To: Design
From: Engineering management
Subject: Kick-off, ready-to-fly camera quadcopter with propeller guards

Hobby shops want a toy quadcopter that films for beginners. Beginners hit things, so it must take knocks and be repairable at home. Plan on 30,000 a year at a factory cost of 28 dollars, without transmitter and charger. We are a toy moulder. Our moulds may have straight slides but no turning or collapsing cores, and assembly has only screwdrivers, soldering irons and small hand presses.

Targets:
- At most 530 mm square over the guards and 195 mm high, to fit the shop shelf. Flying mass 400 g.
- Hover for 0.16 h on about 48 W. Full throttle on a fresh pack lifts at least 1.3 times the craft's weight.
- The camera's view moves in flight from the horizon to straight down. Nothing on the camera comes within 40 mm of the ground, at any angle, so that it can land in short grass.
- Level flight into a flat wall at 1.5 m/s must not bring a blade to the wall. The craft survives a 1 m fall on to a hard floor.
- The owner replaces a damaged rotor drive without tools, and cannot fit one that turns the wrong way.
- The pack is changed without tools.
- At dusk the pilot can see the craft and tell its front.
- Outdoor use in dry weather, 0 to 40 °C.

It must take these stock items:
- Our two-cell lithium polymer pack: 7.4 V, 1,200 mAh, 66 g, 70 x 34 x 17 mm, with a female XT30 on its leads. Old packs swell, so allow 19 mm of height.
- Our Wi-Fi camera module: 1280 x 720, 5 V, on a board 26 mm square and 1.2 mm thick, with a microSD card that the owner can reach.

The designer's answer:

**What hovering asks of each rotor**

I add up the links: body 86 g, pack 66 g, four arms 160 g, rotors 40 g, guards 32 g, skids 24 g, camera 32 g. That makes 440 g, already over the target, so I size the drives for 440 g. Each rotor then carries 0.44 x 9.81 / 4 = 1.08 N.

The pack holds 7.4 x 1.2 = 8.9 Wh. Hovering for 0.16 h at 48 W uses 7.7 Wh, or 86% of it. Efficiency therefore decides the rotor size.

**Rotor size against shelf and pack**

I choose 190 mm propellers on a 245 mm square, which leaves 55 mm between neighbouring tips. For the same lift, ideal power rises as the diameter falls. A 150 mm propeller would need about 27% more, some 60 W in all, and even a fully emptied pack would give only 0.148 h.

The 530 mm limit would allow about 218 mm. Hover torque grows with diameter, from an estimated 16.3 to 18.7 mN m, and passes what the drive below can hold steadily.

**Brushed motors and one gear step**

Brushless motors would be more efficient, but each needs a three-phase controller with six switches. A brushed motor needs one. At 28 dollars, four brushed coreless motors with four MOSFETs win.

The motor is 12 x 25 mm and gives 1.61 mN m per ampere. Driving the propeller directly it would need 16.3 / 1.61 = 10 A and lose 10² x 0.33 = 33 W in its winding. A 6 to 1 spur pair at 90% brings hover to 2 A at 5.4 V. Four motors take 43 W, and I allow 5 W for the rest.

| Case, per rotor | Needed | Drive gives |
|---|---|---|
| Hover, 4,700 rpm | 16.3 mN m | 18.5 mN m steady, at 2.3 A |
| Full throttle, 5,800 rpm | 24.7 mN m | 24.7 mN m for short spells, at the 3 A limit |

Full throttle lifts 1.08 x (5,800 / 4,700)² = 1.64 N a rotor.

The pinion has 10 teeth in brass and the gear 60 in acetal, module 0.4, at 14 mm centres. The tooth force is 24.7 / 12 = 2.1 N, or 2.3 N with the losses, on a 3 mm face. That makes about 5 MPa at the root. The motor shifts in its sleeve to set the backlash.

**Holding the shaft and cooling the can**

The motor stands upright beside a 3 mm stainless shaft. Two 3 x 6 x 2 ball bearings, 28 mm between centres, sit in one moulded carrier, so shaft and motor share a datum. The shaft is ground to 2.99 mm and slides through the inner rings by hand, so no fitting force passes through the balls. Lift runs from the propeller's cross screw through the shaft and the gear's hub into the lower bearing, then through the carrier's two screws into the arm. A pressed acetal collar above the upper bearing leaves 0.05 mm of end play.

In hover the motor loses 2² x 0.33 = 1.3 W in copper and some 0.7 W idling. I estimate a can 60 K above the air, or 100 °C on a 40 °C day. The carrier is therefore glass-filled nylon, while the arm around it is ABS. Air enters at the hump's vents and gills, passes down the bare can and leaves by six slots in the keel.

**Arms that come off by hand**

Arms moulded in one with the body would need tools for a part 386 mm across the diagonal, and a stripped gear would mean opening the craft. I end the body in four short stubs, 158 mm across the diagonal, and plug in each arm complete with motor, rotor, guard and light.

The spigot is 22 mm long, 10 wide and 18.7 high. Full lift makes 1.64 x 94 = 154 N mm at the seam, carried as about 8 N at the spigot's tip and 10 N at the stub's mouth. It has 0.1 mm clearance a side, and four small crush ribs take that up. An acetal fork forms two release buttons, with barbs that overlap the edge of the stub's mouth by 0.8 mm. A blind-mating four-pole connector carries current and no load.

One lower bevel of the spigot is 3 mm instead of 1.3 mm, left or right by the rotor's hand. An arm of the wrong hand will not enter. This costs a second arm-bottom mould, but the arm top stays common to all four.

The propellers are keyed as well. On plain round shafts an owner could fit one of the wrong hand, and the craft would flip at take-off. The top 2.5 mm of a clockwise shaft has one flat, 0.3 mm from the axis; an anticlockwise shaft has two, each 0.9 mm from it. The hubs' bores match. A hub of the wrong hand is 0.5 mm too tight for the tip and stops 2.2 mm high, where its cross screw meets solid steel. This costs a second shaft.

**Camera under the belly**

In the nose, the camera and pack together would move the centre of mass (32 x 97 - 66 x 17) / 440 = 4.5 mm forward and load the front motors. Under the belly, 13 mm ahead of centre, they move it 1.6 mm back.

The camera's farthest corner sweeps 33 mm from the tilt axis. With 40 mm of ground clearance the axis must be at least 73 mm up. I put it at 81 mm, the belly at 111 mm and the cap tips at 175 mm.

A 4 g servo inside the camera turns it. Even with all 32 g at a 25 mm lever it needs 8 mN m, against 20 steady and 60 at stall. The mount slides into four hooks under the floor and latches.

**Guards and skids that take the knocks**

A full ring round each rotor would add about 7 g a rotor, 28 g in all. A 110° hoop covers the outward side. Its outer edge lies 19 mm beyond the blade tip, so a flat wall meets the hoop first. The rail sits below the disc, and the blade could reach the wall only if the craft leaned about 45°. Guards are polypropylene and skids are nylon, both of which bend before they crack. Each skid ties two stubs together with pegs and screws.

**Body, pack and board**

At 30,000 a year moulds pay for themselves. The body and arm shells are ABS with a 1.2 mm wall and part in one level plane. One boss of the top shell centres in a round seat. A second lies in a slot pointing at that seat, so a difference in shrinkage does not stop the shell closing.

The pack slides in from the tail on four rails, into a bay 19 mm high and 36 mm wide. A sprung door with a foam block presses it home. The flight board lies above on the battery cradle, and its four screws hold both down.

**Bought parts and wiring**

Motors, bearings, servo, camera module, switch, connectors and pack are bought. Four wires run to each arm socket, two for the motor and two for the light. The supply leads have 60 mm of slack, so that the XT30 pair comes out through the door, and two slotted ribs grip them before the board. The camera's lead hangs in a loop that opens as it tilts. Two lights in the nose mark the front, and each arm has one below.

**Order of assembly and service**

Pinion, gear and bearings are pressed first. The shaft goes up through the bearings, the collar is pressed on and the motor is screwed to the carrier. Drive, light, plug and latch go into the arm bottom and the arm top closes it. In the body come switch, sockets, lenses, pack, door, cradle and board, then the top shell with twelve screws from below. Camera, skids, arms, guards and propellers follow. The owner changes arms and pack by hand, and propellers, guards and skids with a screwdriver; opening the body is bench work.

**Check against the brief**

| Target | Verdict |
|---|---|
| 530 mm square, 195 mm high | Met: 474 mm and 175 mm |
| 400 g | Missed: about 440 g by estimate. Before release the walls of shells and arms, still 1.2 mm in the model, must be thinned as far as the 1 m fall allows, which needs trials. These pieces weigh 125 g, so saving 40 g on them alone would take walls of 0.8 mm or less; whether any excess left is acceptable is a question for management |
| 0.16 h on 48 W | To be tested; needs 86% of the pack |
| Lift 1.3 times weight, fresh pack | 6.56 / 4.32 = 1.5 calculated; to be tested |
| View level to straight down | Met: 90° |
| 40 mm under the camera | Met: 48 mm at the worst tilt |
| No blade on a flat wall | Met in level geometry; the bump at 1.5 m/s to be tested |
| 1 m fall | To be tested |
| Drive changed by hand, wrong hand refused | Met: two buttons free the arm, and a 1.3 mm bevel cannot enter a seat cut for 3 mm |
| Pack changed by hand, 19 mm height | By hand: met. Height: 9.4 + 9.6 = 19.0 mm as drawn, with nothing to spare for moulding tolerance, so the cradle must rise by that much |
| Camera module and card | Met: the card is reached through a slot in the camera's side |
| Seen at dusk | To be tested |
| 0 to 40 °C | To be tested; the can runs hot. Its maker's limit must be obtained, and if the can passes it or softens the ABS, the vents must grow |
| 28 dollars | Not costed; brushed motors, common arm tops and moulded snaps serve it, but the parts list must be priced before release |
| Moulds with straight slides only | Not shown; each piece's undercuts must be checked for a straight draw before moulds are ordered |
| Screwdrivers, soldering irons, hand presses | Met: joints are screwed, soldered, pressed or snapped, and the few glued ones need no tool |

I accept some weak spots. Lift falls to an estimated 1.3 times the weight late in a flight. Seventy tapping screws cost assembly time.

One hazard remains: the guards do not protect fingers from above. A cage would add more than the 28 g of full rings, and hovering already needs 86% of the pack, so people must be warned to keep hands, hair and faces away until the rotors stand still. A yellow label says so on the battery door, which the owner opens for every fresh pack, and the manual must repeat it. That does not remove the hazard, which stays open: management has yet to say whether a warning is enough for beginners or a cage must be added, with its mass.

design.py (build123d, millimetres) builds the pieces and their assembly, and ends with product, the parts list, where each made piece names the folder of its shop programs. Part 1 of 3:

FILE: design.py
import functools
import math

from build123d import *


# ---------------------------------------------------------------- the craft
ROTOR_PITCH = 245  # shaft to shaft
REACH = ROTOR_PITCH / math.sqrt(2)  # centre to shaft
SPLIT_Z = 125  # every shell parts here; the heights of body, arm and rotor pieces count from this plane
ARM_ANGLES = (315, 225, 135, 45)  # front left, front right, rear right, rear left; the nose is at -y
ARM_HANDS = (-1, 1, -1, 1)  # seen from above: -1 clockwise, 1 anticlockwise
PROP_ANGLES = (50, 164, 63, 129)
WALL = 1.2
DRAFT = 0.6
GAP, RUN = 0.1, 0.3  # between mouldings that nest, and that move
SMALL = dict(d=1.7, pilot=1.35, clear=1.9, head=3.7, boss=3.9, tube=5.7)  # seats of the 1.7 tapping screws
LARGE = dict(d=2, pilot=1.6, clear=2.2, head=4.3, boss=4.4, tube=6.3)  # seats of the 2 mm tapping screws

# ---------------------------------------------------------------- body
NOSE_Y, FLOOR_Z = -72, -14
FLOOR_IN = FLOOR_Z + WALL
TAIL_Y = 68
CHEEK = ((12, -71), (33, -59))  # on the parting
WAIST = (31.5, 15)
TOP_FACETS = (  # of the +x side, each through three corners
    ((0, NOSE_Y, 0), (12, NOSE_Y, 0), (0, -71, 16)),  # nose
    ((*CHEEK[0], 0), (*CHEEK[1], 0), (15, -66.5, 20)),  # cheek
    ((15, -66.5, 20), (31.5, -57.5, 18), (15, -30, 40)),  # forehead
    ((*CHEEK[1], 0), (*WAIST, 0), (32, -58, 18)),  # flank
    ((32, -58, 18), (29.5, 12, 25), (25.5, -28, 36)),  # shoulder
    ((*WAIST, 0), (25, TAIL_Y, 0), (29, 15, 25)),  # rear flank
    ((29.5, 12, 25), (23.5, TAIL_Y, 10), (18, 50, 28)),  # rear shoulder
    ((0, TAIL_Y, 0), (25, TAIL_Y, 0), (0, TAIL_Y - 0.25, 20)),  # tail
)
BOTTOM_FACETS = (
    ((0, NOSE_Y, 0), (12, NOSE_Y, 0), (0, -67.5, FLOOR_Z)),  # chin
    ((*CHEEK[0], 0), (*CHEEK[1], 0), (11, -66.5, FLOOR_Z)),  # jaw
    ((*CHEEK[1], 0), (*WAIST, 0), (31, -55, FLOOR_Z)),  # flank
    ((*WAIST, 0), (25, TAIL_Y, 0), (29.5, 15, FLOOR_Z)),  # rear flank
    ((0, TAIL_Y, 0), (25, TAIL_Y, 0), (0, TAIL_Y - 0.25, FLOOR_Z)),  # tail
    ((0, 0, FLOOR_Z), (1, 0, FLOOR_Z), (0, 1, FLOOR_Z)),  # floor
)
ROOF_TOP, ROOF_Y, ROOF_ALONG, ROOF_ACROSS = 41, -18, 180, 75  # the crown, its place and its two radii
BONNET = ((-76, 13.6, 9.3), (-28, 41, 11.3))  # the sunk middle of the forehead: y, floor, half width
BONNET_FLARE = 1.3  # of its banks, across to up
MUZZLE_Y, MUZZLE_HALF, MUZZLE_FLARE = -69.8, 8.8, 1.8  # the sunk middle runs on down the nose: its floor on the parting, half width and banks
MUZZLE_LEAN = {1: 0.11, -1: 0.33}  # back to up, and back to down
ROOF_BANDS, ROOF_BAND_H = (11.5, 15), 0.4  # a low band runs along the roof on each side, between these x
NOSE_LENS_X, NOSE_LENS_HALF, NOSE_LENS_Z = 22, 9.5, (-4.3, 7.5)
NOSE_LENS_BACK, NOSE_LED_BACK = -4.1, -6  # behind the cheek
BODY_SCREWS = [(s * x, y) for x, y in ((21, -52), (23.5, 31)) for s in (1, -1)]
BODY_SEAT_Z, BODY_MEET_Z = 6.5, 8  # under the screw heads; where boss and tube meet
BODY_ROUND, BODY_SLOT = BODY_SCREWS[2], BODY_SCREWS[1]  # the two tubes that locate the top shell; the others end flat
BODY_COLLAR, BODY_LEAD, BODY_FLOAT = 1.3, 0.3, 0.6  # depth and lead-in of their seats; how much longer the slot is than wide
BODY_CLEAR, STUB_CLEAR = 2.4, 2.1  # wide holes for the screws that join the two shells

# battery bay, door, board and switch
BATTERY, BATTERY_Y, BATTERY_Z = (34, 70, 17), -18, -9.4  # size, front end, underside
BATTERY_END = BATTERY_Y + BATTERY[1]
BATTERY_PAD, BATTERY_PAD_Z = (13, 14.8, 13), -7  # the foam on the door, which presses the pack home
BAY_HALF, RAILS_X = 18.25, (4.5, 13.6)  # the bay is 36 wide and 19 high, for a pack that is oversize or has swollen
DECK_Z, DECK_END = 9.6, 52
BOARD_Z, BOARD_T, BOARD_HALF, BOARD_Y, BOARD_CORNER = 13.6, 1, 25.5, (-33, 23), 3.5
BOARD_SCREWS = [(x, y) for x in (22, -22) for y in (18, -18)]
BOARD_DOWELS, BOARD_DOWEL_D = [(x, -23) for x in (22, -22)], 1.8
PILOT_D, PILOT_H = 3.2, 0.9  # the spigot on a boss, which centres the piece that is screwed to it
ARM_HEADERS = ((10.5, -18), (-10.5, -18), (-10.5, 18), (10.5, 18))  # JST XH, four poles, in the order of the arms
SMALL_HEADERS = {"camera": (-6, -28.5, 3), "servo": (6, -28.5, 3), "left eye": (17, -28.5, 2), "right eye": (-17, -28.5, 2), "switch": (-20.5, 0, 2)}  # JST PH: x, y, poles
SUPPLY_PADS = ((0, 19.4), (0, 14.6))  # plus, minus
AERIAL_PAD, BAROMETER = (23, 9), (20.5, -8)
HINGE_Y, HINGE_Z, PEG_D, DOOR_R, DOOR_TOP = 65.4, -11.75, 2, 2.3, 15
DOOR_OPEN, DOOR_STOP = 185, (16, 5)  # degrees; x and height of the two lugs under the floor on which the open door lies
LABEL, LABEL_Z = (28, 0.2, 15), -7  # the warning on the door's outside, clear of those lugs and of the catch
CATCH_HALF, CATCH_T, CATCH_BARB, CATCH_TAB, CATCH_SWING = 4.5, 1.7, 0.8, 1, 7.5  # the tab stands so far out of the tail; degrees that free the barb
CATCH_BEND = (57.4, 10.9, 2.4)  # y, z and radius of the spring's bend
POWER_X, POWER_Y, POWER_PLUG, POWER_ENDS = 10.5, 44.5, (10.2, 5.2), (-13.5, 7)  # XT30 pair: place of its seam, section, ends
GRIP_X, GRIP_Y, GRIP_SLOT = -12, (33, 36), 1.6  # two slotted ribs pinch the 1.8 supply leads
SWITCH_X, SWITCH_Z, SWITCH_EARS, SWITCH_TRAVEL = -24, -7.8, 7.5, 3
HOOK_X, HOOK_STEP, HOOK_LONG, MOUNT_T, MOUNT_HALF, LAND_X = 12, 9, 7, 2.1, 15, 8.3
TONGUE_HALF, TONGUE_END, TONGUE_BARB = 5, -33, -28  # from the tilt axis
TONGUE_T, TONGUE_CATCH = 1.9, 0.8
BELLY_SOCKETS, BELLY_SOCKET = ((-16.5, -38), (16.5, -38)), (6, 9.4, 8)  # for the camera's lead and the servo's; size of the body

# ---------------------------------------------------------------- arm: origin on the rotor shaft, +x outward
SEAM_X = -94
LEAN_UP, LEAN_DOWN = 0.11, 0.21  # of the side faces, in to up
ARM_HALF, STUB_HALF = 10, 10.5  # half widths on the parting
STUB_TOP = ((-150, 22.5), (-98, 17.5), (SEAM_X, 14.4))  # x, height
STUB_BOTTOM = ((-150, FLOOR_Z), (-98, FLOOR_Z), (SEAM_X, -11.8))
ARM_TOP = ((SEAM_X, 14), (-10, 12))
ARM_FLOOR = -10.8
HUMP_TOP = ((-40, 8), (-20, 23), (-7, 24.2), (-2.5, 24.6, 2.6))  # a third figure narrows the section
EDGE, HUMP_EDGE = (3, 2.2), (1.8, 1.8)  # chamfers along the top edges: across, down
POD_R = 20
POD_TOP = ((POD_R, 0), (18.4, 6), (15.3, 10.5), (13, 13))  # radius, height: an arc through three, then a cone
POD_BOTTOM = ((POD_R, 0), (18.4, -7.5), (15, -13), (12.5, -15))
TOWER_R, TOWER_TOP, TOWER_HOLE = (7.3, 6.7), 25, 10.7
FAIRING = ((-21, 9), (-9, 17.2), 0.6)  # between arm and pod: two corners on the parting, and its lean
KEEL = ((-8, -26, 13.5, 7.8), (-24, -14, 7.5, 4.5))  # height, inner end, outer end, half width
GILLS = (((-26, 15.5), (-28.8, 9)), ((-20.3, 17.5), (-23.6, 9.3)), ((-12, 20), (-14.6, 14.8)), ((-8.2, 20), (-10.6, 14.8)))  # ends of the slanted slots: x, height
GILL_W = 2
POD_WINDOWS = {1: (-8, 4.4, 5.5, 9.3), -1: (-4.5, 5.5, -9, -6.5)}  # on each side: x from, x to, low, high
END_WINDOW_Y = (3, 9.5)  # two more look outward
HUMP_VENTS = ((-31, -23, 2.4), (-18.5, -14, 2.2), (-12.5, -8.5, 2.2))  # x from, x to, half width
KEEL_VENTS, KEEL_VENT = (-20.5, -16.5, -11, -6.5, -2, 2.5), (2.6, 4.6)  # the air leaves under the motor: x, and the size of each
BUTTON_X, BUTTON_H = (-99, -74), 6
STUB_SCREWS, STUB_SEAT_Z = ((-102, 7), (-102, -7)), -8  # they tie each stub's halves at its mouth; their seats notch its lower edges
ARM_SCREWS = ((-52, 6.6), (-52, -6.6), (-86, 0))
ARM_SEAT_Z = -1.5
TABS_X = (-62, -36)

# plug joint and light
SPIGOT_X, SPIGOT_HALF, SPIGOT_Z, SPIGOT_LEAN = -116, 5, {1: 12.4, -1: -6.3}, 0.03
SPIGOT_EDGE, SPIGOT_KEY = 1.3, 3  # its edges are bevelled, and one of the lower two more deeply: left or right by the rotor's hand
SPIGOT_LEAD, MOUTH_LEAD, CRUSH = 0.7, 0.6, 0.04  # lead-ins; a rib on each bevel is so much too large for the seat
END_FRAME_X, BULKHEAD_X, PLUG_RIB_X = -113, -118.5, -105.8
LATCH_LEG, LATCH_BRIDGE, LATCH_INNER = 7.6, 3, 6.3  # inner face of a leg; thickness; inner face of a barb
LATCH_CATCH, LATCH_BARB, LATCH_TOP = 8.3, 0.8, 9.3  # the edge in the stub's mouth, on the parting; how far a barb reaches behind it; its top
PLUG_Z, PLUG_BODY, PLUG_NOSE, PLUG_NECK, PLUG_KEY = 3.8, (6.2, 12.6), (4, 10.4), (4, 10.4), (2, 2.6)  # wide, high; the neck's foot is narrower
PLUG_PITCH, PLUG_DEPTH, PLUG_END, SOCKET_END = 2.5, 5.6, -102, -122
LIGHT_X, LIGHT_Z, LIGHT_SCREW, LIGHT_BOARD, LIGHT_WINDOW = -69, -4.5, 11, (27, 9, 0.6), (13, 6.4)
LIGHT_PAD_X, LIGHT_PAD_Y = -7.4, 1.8

# ---------------------------------------------------------------- rotor drive
MODULE, PINION_TEETH, GEAR_TEETH, SHIFT, BACKLASH = 0.4, 10, 60, 0.3, 0.04
MOTOR_X = -MODULE * (PINION_TEETH + GEAR_TEETH) / 2
MOTOR_D, MOTOR_L, MOTOR_Z, MOTOR_SHAFT_D, MOTOR_SHAFT_L = 12, 25, -7.2, 1.5, 6
MOTOR_KNURL_D, MOTOR_SCREW = 1.6, (1.6, 4.5, 3.2)  # over the shaft's knurl; the two M1.6 holes in the face: size, radius, depth
PINION_Z, PINION_W = MOTOR_Z - MOTOR_SHAFT_L, 4
GEAR_Z, GEAR_W, GEAR_WEB_R = -12.5, 3, 10.1
SHAFT_D, SHAFT_Z, KNURL_Z = 3, (-15, 33.5), (-14.5, -9.5)
BEARING = (3, 6, 2)  # MR63: bore, outside, width
JOURNAL_D = BEARING[0] - 0.01  # the shaft as ground: it slides through both bearings by hand
CARRIER_Z, TUBE_D, SLEEVE_TOP = (-8.7, 21.5), 8.4, 1
CARRIER_SCREWS, EAR_Z = ((-8, 12.9), (-8, -12.9)), (-4.5, -2.1)
TOWER_RIB_Z = (17, 23.3)  # four ribs in the tower hold the top of the carrier's tube
END_PLAY, PRESS = 0.05, 0.045
CROSS_Z, CROSS_D, CROSS_SEAT = 26.7, 1.5, 3.5
KEY_Z, KEY_FLATS = 31, {-1: ((1, 0.3),), 1: ((1, 0.9), (-1, 0.9))}  # flats on the shaft's tip, by the rotor's hand: where they start; side and distance from the axis

# ---------------------------------------------------------------- guard: origin on the rotor shaft
GUARD_R, GUARD_Z, GUARD_SPAN, GUARD_CORNER, GUARD_SLOPE = 112, 25.5, 55, 4, 0.36
GUARD_BAR = (4.6, 4.4)  # wide, high
GUARD_ROOT_R, GUARD_ROOT_H, GUARD_ROOT_X = (18.6, 21.3), 4.6, 8.2
GUARD_RECESS = (20, 9, 46)  # under the root's lip, between the struts: radius, from and to what angle
GUARD_RISE = ((19.3, GUARD_ROOT_H / 2), (37, 3.4), (55, 6.6), (74, 12), (92, 18.3), (GUARD_R - GUARD_CORNER, GUARD_Z - GUARD_SLOPE * GUARD_CORNER))  # radius, height of the struts
GUARD_SCREW_R, GUARD_SEAT_Z = 16.8, 5.9
GUARD_SCREWS = [(GUARD_SCREW_R * math.cos(math.radians(GUARD_SPAN)), s * GUARD_SCREW_R * math.sin(math.radians(GUARD_SPAN))) for s in (1, -1)]

# ---------------------------------------------------------------- skid: drawn for the +x side, on the floor
SKID_X, SKID_Y, SKID_TOP, SKID_CORNER, SKID_LEAN = 56, 60, SPLIT_Z + FLOOR_Z, 3.5, 0.1
SKID_BAR = (6.2, 4.4)  # across the craft, and the other way
SKID_LEG = ((49.3, 49.6, SKID_TOP - 1), (50.8, 52, 97), (54.4, 57.3, 82), (SKID_X, SKID_Y, 65))  # middle line of its upper part
SKID_WEB = ((35.5, SKID_TOP - 1), (50, SKID_TOP - 1), (52.2, 97), (57.6, 78), (56.8, 75.5), (36, 105))  # y, z
SKID_PANES = (((40, 106.5), (46.5, 106.5), (47, 101.5), (42.3, 102.5)), ((43.8, 99.8), (47.5, 99), (51.5, 88)))
SKID_SEAT, SKID_SEAT_T = (29, 52, 4.8), 2.6  # y from, y to, half width; thickness
SKID_SCREW_X, SKID_PEG_X, SKID_PEG = -127, -106.8, (3, 3)  # along the arm; the peg's diameter and length
SKID_EAR = (49.6, 44.4)  # a second screw beside the leg takes a push from outside

# ---------------------------------------------------------------- propeller and cap
HUB_R, HUB_Z, NECK_R, NECK_Z = 6.7, (28.5, 37), 4.6, 24.1
BLADE = (  # radius, chord, pitch angle, thickness, height and lead of the chord's middle
    (4, 7, 38, 2.6, 33.3, 0), (13, 10.5, 34, 2.3, 34, 0.6), (24, 16.5, 27, 1.9, 34.7, 0.6), (36, 22, 21, 1.7, 35.2, -0.4), (48, 24, 16.5, 1.5, 36.2, -1),
    (62, 22.5, 13.5, 1.4, 37.8, -0.8), (76, 19.5, 10.5, 1.2, 39.9, -0.3), (86, 16.5, 8.5, 1.1, 41.6, 0), (92, 12.5, 8, 1.1, 42.6, 0), (95, 6, 8, 1, 43.1, 0))
BLADE_EDGE, CAMBER = 0.9, 0.05  # the edges are blunt
CAP_H = 13
CAP_SEAT_R, CAP_SPIGOT, CAP_FINGER, CAP_LEDGE, CAP_BARB = 5.3, 1.5, (3, 0.9, 6.2), 4.7, 0.35  # its two fingers (wide, thick, long) snap under ledges in the hub

# ---------------------------------------------------------------- camera: origin on the tilt axis, which is z; it looks along -x, and y is up
TILT_Y, TILT_Z, TILT = -13, 81, 45
CAM_R, CAM_BACK, CAM_FRONT, CAM_ROUND = 22.5, 25, 25, (18, 10)
BEZEL_R, BEZEL_H, LENS_R, BEZEL_NOTCHES = 14.5, 5, 5.5, 12
BEZEL_NECK_R, BEZEL_FLAT = 11.8, 11.2
CAM_SLOT, CAM_SCREWS, CAM_DOWEL = (-5.4, 5.5), ((11, -13), (-9.5, -14)), (-9.5, 14)  # the slot's ends and half width
CAM_LEAD_X, CAM_LEAD = -17.5, (1.4, 2.2)  # lead and aerial leave on the seam; half sizes of their hole
MODULE_X, MODULE_HALF, MODULE_T = -14, 13, 1.2  # camera board
CARD_HOLDER, CARD, CARD_DISH = (1.8, 12.4, 13.5), (1, 11.2, 15), (10, 1.5)  # microSD holder, its room for the card, and the finger's dish (radius, depth)
CARD_Z = CARD_DISH[1] + WALL + GAP - CAM_R  # the holder's mouth lies at the wall
SERVO_W, SERVO_Y, SERVO_Z, SERVO_EAR_Z, SERVO_SCREWS = 8.4, (-5, 15), (-10, 7), (3, 4), (-7, 17)
HORN_Z, HORN_W, HORN_L, PIVOT_D = (11.5, 13.5), 6, 9, 4
CUP_Z, NECK_BACK = SERVO_Z[0] - GAP - WALL, -4.8
MOUNT_TOP = SPLIT_Z + FLOOR_Z - GAP - TILT_Z


# ================================================================ features that the pieces share
def ruled(*sections):
    """A solid with straight sides through polygons of space points."""
    return Solid.make_loft([Wire.make_polygon(s) for s in sections], ruled=True)


def taper(root, tip, draft=DRAFT):
    return abs(tip - root) * math.tan(math.radians(draft))


def block(x0, x1, y0, y1, z0, z1):
    (x0, x1), (y0, y1), (z0, z1) = sorted((x0, x1)), sorted((y0, y1)), sorted((z0, z1))
    return Solid.make_box(x1 - x0, y1 - y0, z1 - z0, Plane((x0, y0, z0)))


def rod(x, y, z0, z1, d):
    return Solid.make_cylinder(d / 2, abs(z1 - z0), Plane((x, y, min(z0, z1))))


def cone(x, y, z0, z1, d0, d1):
    return Solid.make_cone(d0 / 2, d1 / 2, abs(z1 - z0), Plane((x, y, z0), z_dir=(0, 0, z1 - z0)))


def post(x, y, root, tip, d):
    """A drafted boss or core pin, d across at its tip."""
    return cone(x, y, root, tip, d + 2 * taper(root, tip), d)


def pilot(x, y, mouth, floor, d):
    """A drafted hole for a screw, d across at half its depth."""
    return post(x, y, mouth, floor, d - taper(mouth, floor))


def rib(x0, x1, y0, y1, root, tip):
    """A drafted rib or blade of steel, with these sizes at its tip."""
    (x0, x1), (y0, y1) = sorted((x0, x1)), sorted((y0, y1))
    return ruled(*([(x0 - g, y0 - g, z), (x1 + g, y0 - g, z), (x1 + g, y1 + g, z), (x0 - g, y1 + g, z)] for g, z in ((taper(root, tip), root), (0, tip))))


def prism(points, plane, start, end):
    """A polygon of the plane, extruded between two offsets."""
    return Solid.extrude(plane.offset(start) * Face(Wire.make_polygon(points)), plane.z_dir * (end - start))


def turned(points):
    """A polygon of (radius, height), revolved about z."""
    return Solid.revolve(Face(Wire.make_polygon([(r, 0, z) for r, z in points])), 360, Axis.Z)


def within(room, shapes):
    """Bosses and ribs, trimmed to the middle of the wall that they stand on."""
    return [solid for shape in shapes for solid in (shape & room).solids()]


def height_at(rows, x):
    (x0, z0, *_), (x1, z1, *_) = next((pair for pair in zip(rows, rows[1:]) if x <= pair[1][0]), rows[-2:])
    return z0 + (z1 - z0) * (x - x0) / (x1 - x0)


def facet(corners, wall=0.0):
    """The plane through three corners, facing the middle of the body and moved in by the wall."""
    a, b, c = map(Vector, corners)
    n = (b - a).cross(c - a).normalized()
    n = n if n.dot(a) < 0 else -n
    return Plane(a + n * wall, z_dir=n)


def inset(rows, wall, ends):
    """A line of (x, height) moved down, square to itself, by the wall; its closed ends move in as well."""
    lines = [((b[1] - a[1]) / (b[0] - a[0]), a[0], a[1]) for a, b in zip(rows, rows[1:])]
    lines = [(m, z - m * x - wall * math.hypot(1, m)) for m, x, z in lines]
    knees = [(c1 - c0) / (m0 - m1) if abs(m0 - m1) > 0.05 else row[0] for (m0, c0), (m1, c1), row in zip(lines, lines[1:], rows[1:])]
    xs = [rows[0][0] + wall * ends[0], *knees, rows[-1][0] - wall * ends[1]]
    return [(x, m * x + c, *row[2:]) for x, (m, c), row in zip(xs, [*lines, lines[-1]], rows)]


def beam(rows, half, side, wall=0.0, edge=EDGE, ends=(1, 1)):
    """Half of an arm-like bar along x, with leaning sides, drafted ends and a top (side 1) or bottom (side -1) through rows of (x, height)."""
    lean, past = LEAN_UP if side > 0 else LEAN_DOWN, bool(wall)
    across, down = (e * (1 - wall / 4) for e in edge)
    rows, sections = inset([(x, abs(h), *rest) for x, h, *rest in rows], wall, ends), []
    for k, (x, h, *narrow) in enumerate(rows):
        w = lambda z: half - sum(narrow) - wall - lean * z
        tilt = taper(0, 1) * ((k == 0) - (k == len(rows) - 1))
        rim = [(w(-past), -past), *([(w(h - down), h - down), (w(h - down) - across, h)] if side > 0 else [(w(h), h)])]
        sections.append([(x + tilt * z, y, side * z) for y, z in [*rim, *((-y, z) for y, z in reversed(rim))]])
    return ruled(*sections)


def spigot_outline(x, side, hand, grow=0.0, past=0.0):
    """Half of the spigot's section at x, as (y, height) from +y over to -y. It tapers toward the tip."""
    grow -= taper(x, SEAM_X) * (x < SEAM_X)
    high, half = abs(SPIGOT_Z[side]) + grow, lambda z: SPIGOT_HALF + grow - SPIGOT_LEAN * z
    rim = {}
    for s in (1, -1):
        edge = (SPIGOT_KEY if side < 0 and s == hand else SPIGOT_EDGE) + 0.58 * grow
        rim[s] = [(s * half(-past), -past), (s * half(high - edge), high - edge), (s * (half(high - edge) - edge), high)]
    return [*rim[1], *reversed(rim[-1])]


def spigot(side, hand, rows, past=0.0):
    """Half of the spigot, or of its seat, through rows of (x, growth); its first end is drafted."""
    return ruled(*([(x + taper(0, 1) * z * (k == 0), y, side * z) for y, z in spigot_outline(x, side, hand, grow, past)] for k, (x, grow) in enumerate(rows)))


def neck_notch(x, side):
    """For the connector's neck, whose narrow foot lets it lie in one way only. Plug and socket float in it."""
    (wide, high), (foot, rise), play = PLUG_NECK, PLUG_KEY, 1.5 * GAP
    low, top = PLUG_Z - high / 2 - play, PLUG_Z + high / 2 + play
    if side > 0:
        return [rib(x - 0.8, x + 0.8, -wide / 2 - play, wide / 2 + play, -1, top)]
    return [rib(x - 0.8, x + 0.8, -half - play, half + play, top, z) for half, z in ((wide / 2, low + rise), (foot / 2, low))]


def arm_place(angle, z=0.0):
    return Rot(0, 0, angle) * Pos(REACH, 0, z)


def cheek_place(hand):
    """On the middle of a nose window: x along the cheek, y up, z outward."""
    (x0, y0), (x1, y1) = CHEEK
    return Plane((hand * NOSE_LENS_X, height_at(CHEEK, NOSE_LENS_X), 0), x_dir=(x1 - x0, hand * (y1 - y0), 0), z_dir=(hand * (y1 - y0), x0 - x1, 0)).location


STUBS = [arm_place(a) for a in ARM_ANGLES]
CHEEKS = [cheek_place(hand) for hand in (1, -1)]
SKID_EARS = [(sx * SKID_EAR[0], sy * SKID_EAR[1]) for sx, sy in ((1, -1), (-1, -1), (-1, 1), (1, 1))]  # in the order of the arms


# ================================================================ body
def roof(wall=0.0):
    """All that lies under the doubly curved roof."""
    r, crown = ROOF_ACROSS - wall, ROOF_ALONG - wall
    low = crown - r + math.sqrt(r * r - 40 * 40)
    with BuildPart() as under:
        with BuildSketch(Plane.XZ):
            with BuildLine():
                ThreePointArc((-40, low), (0, crown), (40, low))
                Polyline((40, low), (40, 60), (-40, 60), (-40, low))
            make_face()
        revolve(axis=Axis.X, revolution_arc=100)
    return Pos(0, ROOF_Y, ROOF_TOP - ROOF_ALONG) * Rot(-50, 0, 0) * under.part


def bonnet(wall=0.0):
    """The channel down the forehead."""
    (y0, z0, half0), (y1, z1, half1) = BONNET
    slope, sections = (z1 - z0) / (y1 - y0), []
    for y, z, half in ((y0, z0, half0), (y1 + 12, z1 + 12 * slope, half1)):
        z, half = z - wall * math.hypot(1, slope), half + wall / 3
        sections.append([(-half, y, z), (half, y, z), (half + 12 * BONNET_FLARE, y, z + 12), (-half - 12 * BONNET_FLARE, y, z + 12)])
    return ruled(*sections)


def muzzle(side, wall=0.0):
    """The channel down the nose and the chin."""
    lean, sections = MUZZLE_LEAN[side], []
    for z in (-2, 24):
        y, half = MUZZLE_Y + lean * z + wall * math.hypot(1, lean), MUZZLE_HALF + wall / 4
        sections.append([(x, v, side * z) for x, v in ((-half, y), (half, y), (half + 5 * MUZZLE_FLARE, y - 5), (-half - 5 * MUZZLE_FLARE, y - 5))])
    return ruled(*sections)


@functools.cache
def hull(side, wall=0.0):
    """The body with its four stubs, above (1) or below (-1) the parting. With a wall: the room inside, which runs past the parting."""
    with BuildPart() as body:
        with Locations((0, 0, side * (30 - bool(wall)))):
            Box(76, 170, 60)
        for corners in TOP_FACETS if side > 0 else BOTTOM_FACETS:
            for hand in (1, -1) if corners[0][0] else (1,):
                split(bisect_by=facet([(hand * x, y, z) for x, y, z in corners], wall))
        if side > 0:
            crown = roof(wall)
            if not wall:
                crown = crown.fuse(*within(roof(-ROOF_BAND_H), [block(s * ROOF_BANDS[0], s * ROOF_BANDS[1], -60, 80, 0, 50) for s in (1, -1)]))
            add(crown, mode=Mode.INTERSECT)
            add(bonnet(wall), mode=Mode.SUBTRACT)
        add(muzzle(side, wall), mode=Mode.SUBTRACT)
        with Locations(*STUBS):
            add(beam(STUB_TOP if side > 0 else STUB_BOTTOM, STUB_HALF, side, wall))
    return body.part


def stub_frames(side):
    """The frame round the spigot's tip, the bulkhead that holds the socket, and the bosses of the two screws beside the spigot."""
    room, root = beam(STUB_TOP if side > 0 else STUB_BOTTOM, STUB_HALF, side, WALL / 2), 22 if side > 0 else FLOOR_Z
    parts = [rib(x - 0.5, x + 0.5, -12, 12, root, tip) for x, tip in ((END_FRAME_X, 0), (BULKHEAD_X, PLUG_Z + 0.4 if side > 0 else 0))]
    for x, y in STUB_SCREWS:
        parts += [post(x, y, root, 0, SMALL["boss"]), rib(x - 1.2, x + 1.2, y, 2 * y, root, 0)]
        parts += [post(x, y, root, STUB_SEAT_Z + WALL, SMALL["tube"])] * (side < 0)
    return within(room, parts) + [rib(BULKHEAD_X - 0.45, BULKHEAD_X + 0.45, -4, 4, 0, PLUG_Z + 0.2)] * (side < 0)


def body_notches(side):
    """What is open toward the parting: the spigots' seats, the notches for buttons and barbs, the nose windows and the door."""
    cuts = []
    for place, hand in zip(STUBS, ARM_HANDS):
        seat = [spigot(side, hand, ((SPIGOT_X - 1, GAP), (SEAM_X - MOUTH_LEAD, GAP), (SEAM_X + 0.2, GAP + MOUTH_LEAD + 0.2)), 1), *neck_notch(BULKHEAD_X, side)]
        if side > 0:
            catch = [(s * (LATCH_CATCH - LEAN_UP * z), z) for s, z in ((1, -1), (1, LATCH_TOP + RUN), (-1, LATCH_TOP + RUN), (-1, -1))]
            seat += [rib(BUTTON_X[0] - 0.3, SEAM_X + 2, -12, 12, -1, BUTTON_H + RUN), prism(catch, Plane.YZ, SEAM_X - 2, SEAM_X + 2)]
        cuts += [place * cut for cut in seat]
    eye = rib(-NOSE_LENS_HALF, NOSE_LENS_HALF, -2, 3.2, -side, NOSE_LENS_Z[side > 0]).rotate(Axis.X, -90)
    door = rib(-BAY_HALF, BAY_HALF, HINGE_Y - DOOR_R - RUN, TAIL_Y + 3, -side, DOOR_TOP if side > 0 else FLOOR_Z - 2)
    return [*cuts, *(place * eye for place in CHEEKS), door]


def make_top_shell():
    with BuildPart() as shell:
        add(hull(1))
        add(hull(1, WALL), mode=Mode.SUBTRACT)
        with Locations(*STUBS):
            add(stub_frames(1))
        add(within(hull(1, WALL / 2), [post(x, y, ROOF_TOP, BODY_MEET_Z, LARGE["boss"]) for x, y in BODY_SCREWS]))
        add([pilot(x, y, BODY_MEET_Z, BODY_MEET_Z + 9, LARGE["pilot"]) for x, y in BODY_SCREWS], mode=Mode.SUBTRACT)
        add([place * pilot(x, y, 0, 7.5, SMALL["pilot"]) for place in STUBS for x, y in STUB_SCREWS], mode=Mode.SUBTRACT)
        add(body_notches(1), mode=Mode.SUBTRACT)
    return shell.part


HOOKS_Y = (TILT_Y - HOOK_STEP, TILT_Y + HOOK_STEP)
HOOK_Z = FLOOR_Z - GAP - MOUNT_T + taper(0, HOOK_X - 2)  # the lips that carry the camera mount, and hold it against two lands with no play
LAND_Z = FLOOR_Z - GAP - taper(0, LAND_X - 0.4)
PEG_FENCE = (HINGE_Y - PEG_D / 2 - GAP, HINGE_Z + PEG_D / 2 + 0.2)  # y and top of the ribs that seat the door's pegs


def hook_windows():
    """The floor is open over each hook's lip."""
    return [rib(s * (HOOK_X - 2.4), s * (HOOK_X + GAP), y - HOOK_LONG / 2 - 0.2, y + HOOK_LONG / 2 + 0.2, FLOOR_IN + 1, HOOK_Z) for s in (1, -1) for y in HOOKS_Y]


def keyed(wide, long, z0, z1, key=1.2):
    """A connector's body along z, with one corner cut off."""
    x, y = wide / 2, long / 2
    return prism([(-x, -y), (x, -y), (x, y - key), (x - key, y), (-x, y)], Plane.XY, z0, z1)


def floor_openings():
    """What is open toward the underside: screw tubes, skid seats, switch, catch and the camera's sockets."""
    cuts = [c for x, y in BODY_SCREWS for c in (post(x, y, FLOOR_Z - 1, BODY_SEAT_Z, LARGE["head"]), rod(x, y, BODY_SEAT_Z, BODY_MEET_Z, BODY_CLEAR))]
    cuts += [post(x, y, FLOOR_Z - 1, DECK_Z - 10.5, 2.2) for x, y in BOARD_SCREWS]  # they core the board's posts
    cuts += [pilot(x, y, FLOOR_Z - 1, FLOOR_Z + 5, SMALL["pilot"]) for x, y in SKID_EARS]
    cuts += [Pos(x, y) * keyed(BELLY_SOCKET[0] + GAP, BELLY_SOCKET[1] + GAP, FLOOR_Z - 1, FLOOR_IN) for x, y in BELLY_SOCKETS]
    stub = [pilot(SKID_SCREW_X, 0, FLOOR_Z - 1, FLOOR_Z + 8, LARGE["pilot"]), rod(SKID_PEG_X, 0, FLOOR_Z - 1, FLOOR_IN, SKID_PEG[0] + 2 * GAP)]
    stub += [c for x, y in STUB_SCREWS for c in (post(x, y, FLOOR_Z - 1, STUB_SEAT_Z, SMALL["head"]), post(x, y, STUB_SEAT_Z, 0, STUB_CLEAR), rib(x - 1, x + 1, y, 2 * y, FLOOR_Z - 1, STUB_SEAT_Z))]
    return cuts + [place * c for place in STUBS for c in stub] + [
        block(SWITCH_X - 2, SWITCH_X + 2, -SWITCH_TRAVEL / 2 - 2, SWITCH_TRAVEL / 2 + 2, FLOOR_Z - 1, FLOOR_IN),
        block(-TONGUE_HALF - 0.4, TONGUE_HALF + 0.4, TILT_Y + TONGUE_BARB - GAP, TILT_Y + TONGUE_BARB + 3.5, FLOOR_Z - 1, FLOOR_IN)]


def boss_seats():
    """For two of the top shell's bosses: a round seat centres it, and a slot that points at that seat clocks it."""
    wide, (x0, y0), (x1, y1) = LARGE["boss"] + GAP, BODY_ROUND, BODY_SLOT
    with BuildPart() as seats:
        with BuildSketch(Plane.XY.offset(BODY_MEET_Z)):
            with Locations(BODY_ROUND):
                Circle(wide / 2)
            with Locations(BODY_SLOT):
                SlotOverall(wide + BODY_FLOAT, wide, rotation=math.degrees(math.atan2(y1 - y0, x1 - x0)))
        extrude(amount=BODY_COLLAR - BODY_LEAD)
        extrude(seats.faces().group_by(Axis.Z)[-1], amount=BODY_LEAD, taper=-45)
    return list(seats.solids())


def make_bottom_shell():
    root, switch_screws = FLOOR_Z + WALL / 2, [(SWITCH_X, s * SWITCH_EARS) for s in (1, -1)]
    lens_ribs = [rib(u - 0.5, u + 0.5, 0.3 - NOSE_LENS_BACK, 6.8, FLOOR_Z, 0).rotate(Axis.X, -90) for u in (-7, 7)]
    with BuildPart() as shell:
        add(hull(-1))
        add(hull(-1, WALL), mode=Mode.SUBTRACT)
        with Locations(*STUBS):
            add(stub_frames(-1))
            add(post(SKID_SCREW_X, 0, root, FLOOR_Z + 8, LARGE["boss"]))
        pads = [place * rib(SKID_PEG_X - 2, STUB_SCREWS[0][0] - 1, s * 1.9, s * 9, FLOOR_Z, FLOOR_Z + 4.7) for place, s in zip(STUBS, (1, -1, 1, -1))]
        add(within(hull(-1, WALL / 2), pads))  # for the skids' outer screws
        add(within(hull(-1, WALL / 2), [place * r for place in CHEEKS for r in lens_ribs]))
        add([post(*place, root, BODY_MEET_Z, LARGE["tube"]) for place in BODY_SCREWS if place not in (BODY_ROUND, BODY_SLOT)])
        add([post(*place, root, BODY_MEET_Z + BODY_COLLAR, LARGE["tube"] + more) for place, more in ((BODY_ROUND, 0), (BODY_SLOT, BODY_FLOAT))])
        add([p for x, y in BOARD_SCREWS for p in (post(x, y, root, DECK_Z, LARGE["boss"]), cone(x, y, DECK_Z, DECK_Z + PILOT_H, PILOT_D, PILOT_D - 0.4))])
        add([post(x, y, root, SWITCH_Z, SMALL["boss"]) for x, y in switch_screws])
        ramp = prism([(BATTERY_END, BATTERY_Z + 0.1), (BATTERY_END + 8, BATTERY_Z + 0.1), (BATTERY_END + 8, FLOOR_IN)], Plane.YZ, -BAY_HALF, BAY_HALF)
        rail = [(-0.75, root), (0.75, root), (0.7, BATTERY_Z - 0.15), (0.55, BATTERY_Z), (-0.55, BATTERY_Z), (-0.7, BATTERY_Z - 0.15)]
        with Locations(*((s * x, 0) for x in RAILS_X for s in (1, -1))):
            add(prism(rail, Plane.XZ, -BATTERY_END - 5, -BATTERY_Y - 1) - ramp)  # battery rails with a lead-in
        y, z = PEG_FENCE
        fence = [(y - 1.2, root), (y, root), (y - 0.03, z - 0.8), (y - 0.6, z), (y - 1.15, z)]
        add([prism(fence, Plane.YZ, s * (BAY_HALF + 0.3), s * (BAY_HALF + 2)) for s in (1, -1)])
        x, z = DOOR_STOP[0], FLOOR_Z - DOOR_STOP[1]
        y = HINGE_Y - DOOR_R - taper(HINGE_Z, z, DOOR_OPEN - 180) - 0.05
        add([rib(s * (x - 0.5), s * (x + 0.5), y - 4, y, root, z) for s in (1, -1)])  # the door's stops
        add([rib(s * (HOOK_X - 2), s * (HOOK_X + 1.5), y - HOOK_LONG / 2, y + HOOK_LONG / 2, root, HOOK_Z - WALL) for s in (1, -1) for y in HOOKS_Y])
        add([rib(s * (LAND_X - 0.4), s * (LAND_X + 0.4), TILT_Y - MOUNT_HALF, TILT_Y + MOUNT_HALF - 1, root, LAND_Z) for s in (1, -1)])
        add(rib(-8, 8, TILT_Y + MOUNT_HALF + GAP, TILT_Y + MOUNT_HALF + GAP + WALL, root, HOOK_Z))  # the mount's stop
        add(boss_seats(), mode=Mode.SUBTRACT)
        add([pilot(x, y, DECK_Z + PILOT_H, DECK_Z - 9, LARGE["pilot"]) for x, y in BOARD_SCREWS], mode=Mode.SUBTRACT)
        add([pilot(x, y, SWITCH_Z, FLOOR_IN - 0.3, SMALL["pilot"]) for x, y in switch_screws], mode=Mode.SUBTRACT)
        add(hook_windows() + floor_openings(), mode=Mode.SUBTRACT)
        add(body_notches(-1), mode=Mode.SUBTRACT)
    return shell.part


def cradle_seats():
    """For the spigots of the four posts that the cradle stands on."""
    return [rod(x, y, DECK_Z, DECK_Z + PILOT_H + GAP, PILOT_D + 2 * GAP) for x, y in BOARD_SCREWS]


def make_battery_cradle():
    outer, end, top = BAY_HALF + 1.6, HINGE_Y + PEG_D / 2 - 0.3, DECK_Z + WALL
    (x, y), front = BOARD_SCREWS[0], BOARD_DOWELS[0][1] - 2.5
    with BuildPart() as cradle:
        with BuildSketch(Plane.XY.offset(DECK_Z)):
            with Locations((0, front)):
                RectangleRounded(2 * x + 6, y + 3 - front, 3, align=(Align.CENTER, Align.MIN))
            Rectangle(2 * outer, end + 0.3, align=(Align.CENTER, Align.MIN))
            with Locations((0, DECK_END)):
                Rectangle(2 * BAY_HALF - 0.6, 20, align=(Align.CENTER, Align.MIN), mode=Mode.SUBTRACT)
            with Locations((0, 2)), GridLocations(11, 19, 3, 2):
                RectangleRounded(8.5, 16, 1.5, mode=Mode.SUBTRACT)
            with GridLocations(2 * outer + 10, 1, 2, 1):
                RectangleRounded(10, 2 * y - 9, 3, mode=Mode.SUBTRACT)
        extrude(amount=WALL)
        add([rib(s * BAY_HALF, s * (BAY_HALF + 0.9), BATTERY_Y - 1.2, end, DECK_Z, FLOOR_IN) for s in (1, -1)])
        add(rib(-BAY_HALF - 0.5, BAY_HALF + 0.5, BATTERY_Y - 1.2, BATTERY_Y - 0.2, DECK_Z, BATTERY_Z + 5))
        add(rib(-outer, outer, BATTERY_Y + 7, BATTERY_END - 3, FLOOR_Z, BATTERY_Z + 11), mode=Mode.SUBTRACT)
        add([post(x, y, top, BOARD_Z, LARGE["boss"] + 0.4) for x, y in BOARD_SCREWS])
        tip = BOARD_Z + BOARD_T + 0.2
        add([p for x, y in BOARD_DOWELS for p in (post(x, y, top, tip, BOARD_DOWEL_D), cone(x, y, tip, tip + 0.6, BOARD_DOWEL_D, BOARD_DOWEL_D - 0.9))])
        guide, far = POWER_PLUG[0] / 2 + 2 * GAP, POWER_Y + POWER_ENDS[0]
        add([rib(POWER_X + s * guide, POWER_X + s * (guide + 0.9), far, POWER_Y + 2, top, top + 3.5) for s in (1, -1)])  # the power pair is stowed between these
        add([rib(GRIP_X + s * GRIP_SLOT / 2, GRIP_X + s * 3.5, y - 0.5, y + 0.5, top, top + 5) for s in (1, -1) for y in GRIP_Y])
        add([post(x, y, BOARD_Z, DECK_Z, LARGE["clear"]) for x, y in BOARD_SCREWS] + cradle_seats(), mode=Mode.SUBTRACT)
        add(rib(-outer, outer, PEG_FENCE[0] - 1.5, TAIL_Y, FLOOR_Z, PEG_FENCE[1] + GAP), mode=Mode.SUBTRACT)  # the walls' ends keep the door's pegs down
    return cradle.part


CATCH_TOP = DOOR_TOP - 0.3
CATCH_FACE = TAIL_Y - WALL - 0.3
DOOR_IN = HINGE_Y + DOOR_R - WALL


def catch_gap():
    """The inside of the door's hairpin spring."""
    y, z, r = CATCH_BEND
    r -= CATCH_T
    with BuildPart() as gap:
        with BuildSketch(Plane.YZ):
            with BuildLine():
                ThreePointArc((y, z + r), (y - r, z), (y, z - r))
                Polyline((y, z - r), (TAIL_Y + 4, z - r - 0.2), (TAIL_Y + 4, CATCH_TOP - CATCH_T), (HINGE_Y, CATCH_TOP - CATCH_T - 0.1), (y, z + r))
            make_face()
        extrude(amount=CATCH_HALF + 0.6, both=True)
    return gap.part


def make_battery_door():
    half, outside, tab = BAY_HALF - 0.2, HINGE_Y + DOOR_R, TAIL_Y + CATCH_TAB
    y, mid, r = CATCH_BEND
    with BuildPart() as door:
        with BuildSketch(Plane.YZ):
            with BuildLine():
                RadiusArc((HINGE_Y, HINGE_Z - DOOR_R), (outside, HINGE_Z), -DOOR_R)
                Polyline((outside, HINGE_Z), (outside, DOOR_TOP - 0.3), (DOOR_IN, DOOR_TOP - 0.3), (DOOR_IN, HINGE_Z))
                RadiusArc((DOOR_IN, HINGE_Z), (HINGE_Y, HINGE_Z - DOOR_R + WALL), DOOR_R - WALL)
                Line((HINGE_Y, HINGE_Z - DOOR_R + WALL), (HINGE_Y, HINGE_Z - DOOR_R))
            make_face()
        extrude(amount=half, both=True)
        for s in (1, -1):
            with Locations(Plane.YZ):
                add(rod(HINGE_Y, HINGE_Z, s * (half - 2), s * half, 2 * DOOR_R - 0.6))
                add(rod(HINGE_Y, HINGE_Z, s * half, s * (half + 2), PEG_D))
        add(block(-CATCH_HALF - 0.6, CATCH_HALF + 0.6, DOOR_IN - 1, TAIL_Y, mid, DOOR_TOP), mode=Mode.SUBTRACT)
        with BuildSketch(Plane.YZ):  # the spring catch
            with BuildLine():
                ThreePointArc((y, mid + r), (y - r, mid), (y, mid - r))
                Polyline((y, mid - r), (outside - 0.2, mid - r - 0.2), (outside - 0.2, mid), (tab, mid), (tab, CATCH_TOP - 0.05), (CATCH_FACE, CATCH_TOP),
                         (CATCH_FACE, DOOR_TOP + CATCH_BARB), (HINGE_Y, DOOR_TOP + CATCH_BARB), (HINGE_Y - 2.8, CATCH_TOP - 0.55), (y, mid + r))
            make_face()
        extrude(amount=CATCH_HALF, both=True)
        add(catch_gap(), mode=Mode.SUBTRACT)
    return door.part


def make_nose_lens():
    low, high = NOSE_LENS_Z[0] + GAP, NOSE_LENS_Z[1] - GAP
    with BuildPart() as lens:
        with BuildSketch(Plane.YZ):
            Polygon((low, -1.3), (low, -3.05), (low - 1.3, -3.05), (low - 1.3, NOSE_LENS_BACK), (high + 1.3, NOSE_LENS_BACK), (high + 1.3, -2.35), (high, -2.35), (high, -0.9), (0, 0), align=None)
        extrude(amount=NOSE_LENS_HALF - GAP, both=True)
        add(rib(-NOSE_LENS_HALF + 3.5, NOSE_LENS_HALF - 3.5, low + 1.2, high - 1.2, NOSE_LENS_BACK, -2.2), mode=Mode.SUBTRACT)
        add(post(0, (low + high) / 2, -2, NOSE_LED_BACK, 5.2))  # holds a 3 mm LED
        add(rod(0, (low + high) / 2, -1.6, NOSE_LED_BACK, 3.08), mode=Mode.SUBTRACT)
    return lens.part


# ================================================================ arm
def pod(side, wall=0.0):
    """The round end of the arm, with the tower on its upper half."""
    (r0, _), (r1, z1), (r2, z2), (r3, z3) = POD_TOP if side > 0 else POD_BOTTOM
    past = -side * bool(wall)
    rim = [(r0 - wall + 0.05 * abs(past), past), (r1 - 0.9 * wall, z1 - 0.45 * side * wall), (r2 - 0.76 * wall, z2 - 0.65 * side * wall)]
    deck = [(r3 - 0.4 * wall, z3 - side * wall)]
    tower = [(TOWER_R[0] - wall, z3 - wall), (TOWER_R[1] - wall, TOWER_TOP - wall)] if side > 0 else []
    with BuildPart() as round_end:
        with BuildSketch(Plane.XZ):
            with BuildLine():
                ThreePointArc(*rim)
                Polyline(rim[-1], *deck, *tower, (0, (tower or deck)[-1][1]), (0, past), rim[0])
            make_face()
        revolve(axis=Axis.Z)
    return round_end.part


def fairing(side, wall=0.0):
    """The flat cheeks between arm and pod."""
    (x0, y0), (x1, y1), lean = FAIRING
    sections = []
    for z in (-bool(wall), (11.5 if side > 0 else 8) - wall):
        y = lambda x: height_at(FAIRING[:2], x) - 1.35 * wall - lean * z
        a, b = x0 + 0.35 * z, x1 + 0.2 * z
        sections.append([(a, -y(a), side * z), (b, -y(b), side * z), (b, y(b), side * z), (a, y(a), side * z)])
    return ruled(*sections)


def keel(wall=0.0):
    sections = []
    for z, x0, x1, half in KEEL:
        x0, x1, half, z, corner = x0 + 0.55 * wall, x1 - 0.72 * wall, half - 0.83 * wall, z + wall, 2.6 - 0.3 * wall
        rim = [(x0, half - corner), (x0 + corner, half), (x1 - corner, half), (x1, half - corner)]
        sections.append([(x, y, z) for x, y in [*rim, *((x, -y) for x, y in reversed(rim))]])
    return ruled(*sections)


@functools.cache
def arm_skin(side, wall=0.0, hand=-1):
    """The arm with its spigot, above (1) or below (-1) the parting. With a wall: the room inside."""
    tip = ((SPIGOT_X + wall, -wall - 0.1), (SPIGOT_X + 2, -wall)) if wall else ((SPIGOT_X, -SPIGOT_LEAD), (SPIGOT_X + 1.4, 0))
    with BuildPart() as arm:
        add(beam(ARM_TOP if side > 0 else ((SEAM_X, ARM_FLOOR), (ARM_TOP[1][0], ARM_FLOOR)), ARM_HALF, side, wall))
        add(spigot(side, hand, (*tip, (SEAM_X, -wall), (SEAM_X + 0.5 + wall, -wall)), bool(wall)))
        add(beam(HUMP_TOP, ARM_HALF, side, wall, HUMP_EDGE) if side > 0 else keel(wall))
        add(pod(side, wall))
        add(fairing(side, wall))
    return arm.part


def crush_ribs(side, hand=-1):
    """One along each bevel of the spigot. They bite into the stub's frames over the last 4 mm, and leave the arm no play."""
    ribs = []
    for k in (1, 3):
        sections = []
        for x, proud in ((SPIGOT_X + 1.5, -0.05), (SPIGOT_X + 2.3, GAP + CRUSH), (SEAM_X + 0.4, GAP + CRUSH)):
            a, b = (Vector(x, y, z) for y, z in spigot_outline(x, side, hand)[k:k + 2])
            along, mid = (b - a).normalized(), (a + b) / 2
            peak = mid + Vector(1, 0, 0).cross(along) * -proud
            foot = peak + Vector(1, 0, 0).cross(along) * 0.4
            sections.append([(p.X, p.Y, side * p.Z) for p in (foot - along * 0.7, peak, foot + along * 0.7)])
        ribs.append(ruled(*sections))
    return ribs


def spigot_ribs(side):
    """The spigot's side walls run on into the arm, and a rib across it holds the plug."""
    root = side * 15
    walls = [rib(SEAM_X + 0.6, SEAM_X + 4.5, s * (SPIGOT_HALF - WALL + 0.15), s * (SPIGOT_HALF - 0.15), root, 0) for s in (1, -1)]
    return [*walls, rib(PLUG_RIB_X - 0.5, PLUG_RIB_X + 0.5, -6, 6, root, PLUG_Z + 0.4 if side > 0 else 0)]


def tower_ribs():
    """They close on the top of the carrier's tube, above a lead-in."""
    low, r = TOWER_RIB_Z[0], TUBE_D / 2 - CRUSH / 2
    tube = turned([(0, low - 0.1), (r + 1.1, low - 0.1), (r + taper(low + 1.5, CARRIER_Z[1]), low + 1.5), (r - taper(CARRIER_Z[1], TOWER_TOP), TOWER_TOP), (0, TOWER_TOP)])
    return [(rib(r - 0.5, 8.5, -0.6, 0.6, TOWER_TOP, low) - tube).rotate(Axis.Z, angle) for angle in (45, 135, 225, 315)]

def side_vents(side, hand):
    """The windows of the pod and the gills of the hump, cut in from one side."""
    x0, x1, z0, z1 = POD_WINDOWS[side]
    with BuildPart() as vents:
        with BuildSketch(Plane.XZ.offset(-hand * 11)):
            with Locations(((x0 + x1) / 2, (z0 + z1) / 2)):
                RectangleRounded(x1 - x0, z1 - z0, 0.6)
        extrude(amount=-hand * (POD_R - 8))
        if side > 0:
            with BuildSketch(Plane.XZ.offset(-hand * 3)):
                for top, foot in GILLS:
                    SlotCenterPoint(((top[0] + foot[0]) / 2, (top[1] + foot[1]) / 2), top, GILL_W)
            extrude(amount=-hand * POD_R)
    return list((vents.part - arm_skin(side, WALL)).solids())


def end_vents():
    return [s for hand in (1, -1) for s in (block(11, POD_R + 3, hand * END_WINDOW_Y[0], hand * END_WINDOW_Y[1], *POD_WINDOWS[-1][2:]) - arm_skin(-1, WALL)).solids()]


def arm_notches(side):
    """What is open toward the parting: the way to the plug, its neck, the buttons and the guard's slot."""
    wide, high = (v / 2 + 0.7 for v in PLUG_NOSE)
    cuts = [rib(SPIGOT_X - 1, SPIGOT_X + WALL + 0.3, -wide, wide, -side, PLUG_Z + side * high), *neck_notch(PLUG_RIB_X, side)]
    if side > 0:
        cuts += [rib(SEAM_X - 1, BUTTON_X[1] + 2 * GAP, s * (SPIGOT_HALF + 0.3), s * 12, -1, BUTTON_H + RUN) for s in (1, -1)]
        cuts += [rib(GUARD_ROOT_X - GAP / 2, POD_R + 2, -POD_R, POD_R, -1, GUARD_ROOT_H + GAP)]
    return cuts


def arm_openings(side):
    """What is open toward the outside: screw seats, the shaft's hole, vents and the light's window."""
    if side > 0:
        cuts = [c for x, y in GUARD_SCREWS for c in (post(x, y, 14, GUARD_SEAT_Z, SMALL["head"]), rod(x, y, GUARD_ROOT_H + GAP, GUARD_SEAT_Z, SMALL["clear"]))]
        cuts += [rib(x0, x1, -half, half, TOWER_TOP + 1, height_at(HUMP_TOP, x0) - 2) for x0, x1, half in HUMP_VENTS]
        return cuts + [rod(0, 0, TOWER_RIB_Z[1], TOWER_TOP + 1, TOWER_HOLE)]
    cuts = [c for x, y in ARM_SCREWS for c in (post(x, y, ARM_FLOOR - 1, ARM_SEAT_Z, SMALL["head"]), rod(x, y, ARM_SEAT_Z, 0, SMALL["clear"]))]
    cuts += [rib(x - 1.1, x + 1.1, y, 2 * y, ARM_FLOOR - 1, -4.5) for x, y in ARM_SCREWS if y]  # where the side tubes break through
    (z0, x0, *_), (z1, x1, *_), (long, wide) = *KEEL, KEEL_VENT
    cuts += [rib(x - long / 2, x + long / 2, -wide / 2, wide / 2, z1 - 1, max(height_at(((x0, z0), (x1, z1)), x - long / 2), z1) + 2.5) for x in KEEL_VENTS]
    long, wide = LIGHT_WINDOW
    return cuts + [block(LIGHT_X - long / 2, LIGHT_X + long / 2, -wide / 2, wide / 2, ARM_FLOOR - 1, ARM_FLOOR + WALL)]


def make_arm_top():
    with BuildPart() as arm:
        add(arm_skin(1))
        add(arm_skin(1, WALL), mode=Mode.SUBTRACT)
        add(crush_ribs(1))
        bosses = [post(x, y, 15, 0, SMALL["boss"]) for x, y in ARM_SCREWS] + [rib(x - 1.2, x + 1.2, y, 2 * y, 15, 0) for x, y in ARM_SCREWS if y]
        bosses += [post(x, y, 14, GUARD_ROOT_H + GAP, SMALL["tube"]) for x, y in GUARD_SCREWS] + spigot_ribs(1) + tower_ribs()
        add(within(arm_skin(1, WALL / 2), bosses))
        add([pilot(x, y, 0, 6.5, SMALL["pilot"]) for x, y in ARM_SCREWS], mode=Mode.SUBTRACT)
        add(arm_notches(1), mode=Mode.SUBTRACT)
        add(arm_openings(1), mode=Mode.SUBTRACT)
        add(side_vents(1, 1) + side_vents(1, -1), mode=Mode.SUBTRACT)
    return arm.part


LIGHT_SCREWS = [(LIGHT_X + s * LIGHT_SCREW, 0) for s in (1, -1)]
BRIDGE_X = BUTTON_X[1] - LATCH_BRIDGE
LATCH_LUGS = ((BRIDGE_X - 2.15, BRIDGE_X - 0.15), (BUTTON_X[1] + 0.15, BUTTON_X[1] + 1.45))  # from and to, before and behind the latch's bridge


def latch_lug(x0, x1, y0, y1):
    """It stands on the parting, and its tip leads the latch in."""
    return ruled(*([(x0 + g, y0 + g, z), (x1 - g, y0 + g, z), (x1 - g, y1 - g, z), (x0 + g, y1 - g, z)] for g, z in ((0, 0), (taper(0, 3), 3), (0.4, 4))))


@functools.cache
def make_arm_bottom():
    """For a clockwise rotor."""
    root, inner, lug = POD_BOTTOM[-1][1], ARM_HALF - WALL, (LIGHT_BOARD[1] / 2 + 0.6, LATCH_LEG - 0.15)
    with BuildPart() as arm:
        add(arm_skin(-1))
        add(arm_skin(-1, WALL), mode=Mode.SUBTRACT)
        add(crush_ribs(-1))
        bosses = [post(x, y, root, 0, SMALL["tube"]) for x, y in ARM_SCREWS] + [post(x, y, root, 0, SMALL["boss"] + 0.8) for x, y in GUARD_SCREWS]
        bosses += [post(x, y, root, EAR_Z[0], SMALL["boss"] + 0.6) for x, y in CARRIER_SCREWS] + [post(x, y, root, LIGHT_Z, SMALL["boss"]) for x, y in LIGHT_SCREWS]
        bosses += [rib(x - 2, x + 2, s * (inner - 1.5), s * ARM_HALF, root, 0) for x in TABS_X for s in (1, -1)]
        bosses += [rib(x0, x1, s * lug[0], s * ARM_HALF, root, 0) for x0, x1 in LATCH_LUGS for s in (1, -1)] + spigot_ribs(-1)
        add(within(arm_skin(-1, WALL / 2), bosses))
        add([rib(x - 1.8, x + 1.8, s * (inner - 1.4), s * (inner - 0.3), 0, 2) for x in TABS_X for s in (1, -1)])  # they centre the arm top
        add([latch_lug(x0, x1, *sorted((s * lug[0], s * lug[1]))) for x0, x1 in LATCH_LUGS for s in (1, -1)])
        add(rib(PLUG_RIB_X - 0.45, PLUG_RIB_X + 0.45, -3.35, 3.35, 0, PLUG_Z + 0.2))  # the plug stands in this fork
        add([cone(x, y, EAR_Z[0], EAR_Z[0] + PILOT_H, PILOT_D, PILOT_D - 0.4) for x, y in CARRIER_SCREWS])  # they centre the carrier
        add([pilot(x, y, 0, -5.2, SMALL["pilot"]) for x, y in GUARD_SCREWS], mode=Mode.SUBTRACT)
        add([pilot(x, y, EAR_Z[1], EAR_Z[1] - 7, SMALL["pilot"]) for x, y in CARRIER_SCREWS], mode=Mode.SUBTRACT)
        add([pilot(x, y, LIGHT_Z, ARM_FLOOR + WALL, SMALL["pilot"]) for x, y in LIGHT_SCREWS], mode=Mode.SUBTRACT)
        add(arm_notches(-1), mode=Mode.SUBTRACT)
        add(arm_openings(-1), mode=Mode.SUBTRACT)
        add(side_vents(-1, 1) + side_vents(-1, -1) + end_vents(), mode=Mode.SUBTRACT)
    return arm.part


def make_arm_bottom_ccw():
    """For an anticlockwise rotor: the spigot's key lies on the other side."""
    with BuildPart() as arm:
        add(mirror(make_arm_bottom(), Plane.XZ, mode=Mode.PRIVATE))
    return arm.part


def make_arm_latch():
    """A fork: its legs are the two buttons, and a barb on each catches behind the mouth of the stub."""
    (tip, end), back = BUTTON_X, SEAM_X - WALL - 0.2
    forks, barbs = [], []
    for z in (0, BUTTON_H):
        face, d = STUB_HALF - 0.1 - LEAN_UP * z, taper(0, z)
        half = [(end - d, face), (tip + d, face), (tip + d, LATCH_INNER + d), (back + 0.4, LATCH_INNER + d), (back + 3, LATCH_LEG + d), (BRIDGE_X + d, LATCH_LEG + d)]
        forks.append([(x, y, z) for x, y in [*half, *((x, -y) for x, y in reversed(half))]])
    for z in (BUTTON_H, LATCH_TOP):
        catch, d = LATCH_CATCH - LEAN_UP * z, taper(0, z)
        barbs.append([(x, y, z) for x, y in ((back - d, LATCH_INNER + d), (back - d, catch + LATCH_BARB), (back - 1, catch + LATCH_BARB), (tip + d, catch - 0.25), (tip + d, LATCH_INNER + d))])
    with BuildPart() as latch:
        add(ruled(*barbs))
        mirror(about=Plane.XZ)
        add(ruled(*forks))
    return latch.part


def make_arm_lens():
    long, wide = (v / 2 - GAP for v in LIGHT_WINDOW)
    floor = ARM_FLOOR + WALL
    with BuildPart() as lens:
        add(rib(-long, long, -wide, wide, floor, ARM_FLOOR))
        add(rib(-long - 1.4, long + 1.4, -wide - 1.3, wide + 1.3, floor, floor + 1.1))
        add([rib(-long + 2.5, long - 2.5, s * (wide + 0.1), s * (wide + 1.2), floor + 1, LIGHT_Z) for s in (1, -1)])
        add(rib(-long + 1.2, long - 1.2, -wide + 1.2, wide - 1.2, floor + 1.2, floor), mode=Mode.SUBTRACT)
    return lens.part


def make_light_board():
    with BuildPart() as board:
        with BuildSketch():
            RectangleRounded(*LIGHT_BOARD[:2], 1.5)
            with GridLocations(2 * LIGHT_SCREW, 1, 2, 1):
                Circle(SMALL["clear"] / 2, mode=Mode.SUBTRACT)
        extrude(amount=LIGHT_BOARD[2])
    return board.part


def make_flight_board():
    with BuildPart() as board:
        with BuildSketch():
            with Locations((0, sum(BOARD_Y) / 2)):
                RectangleRounded(2 * BOARD_HALF, BOARD_Y[1] - BOARD_Y[0], BOARD_CORNER)
            with Locations(*BOARD_SCREWS):
                Circle(LARGE["clear"] / 2, mode=Mode.SUBTRACT)
            with Locations(*BOARD_DOWELS):
                Circle(BOARD_DOWEL_D / 2 + GAP, mode=Mode.SUBTRACT)
        extrude(amount=BOARD_T)
    return board.part
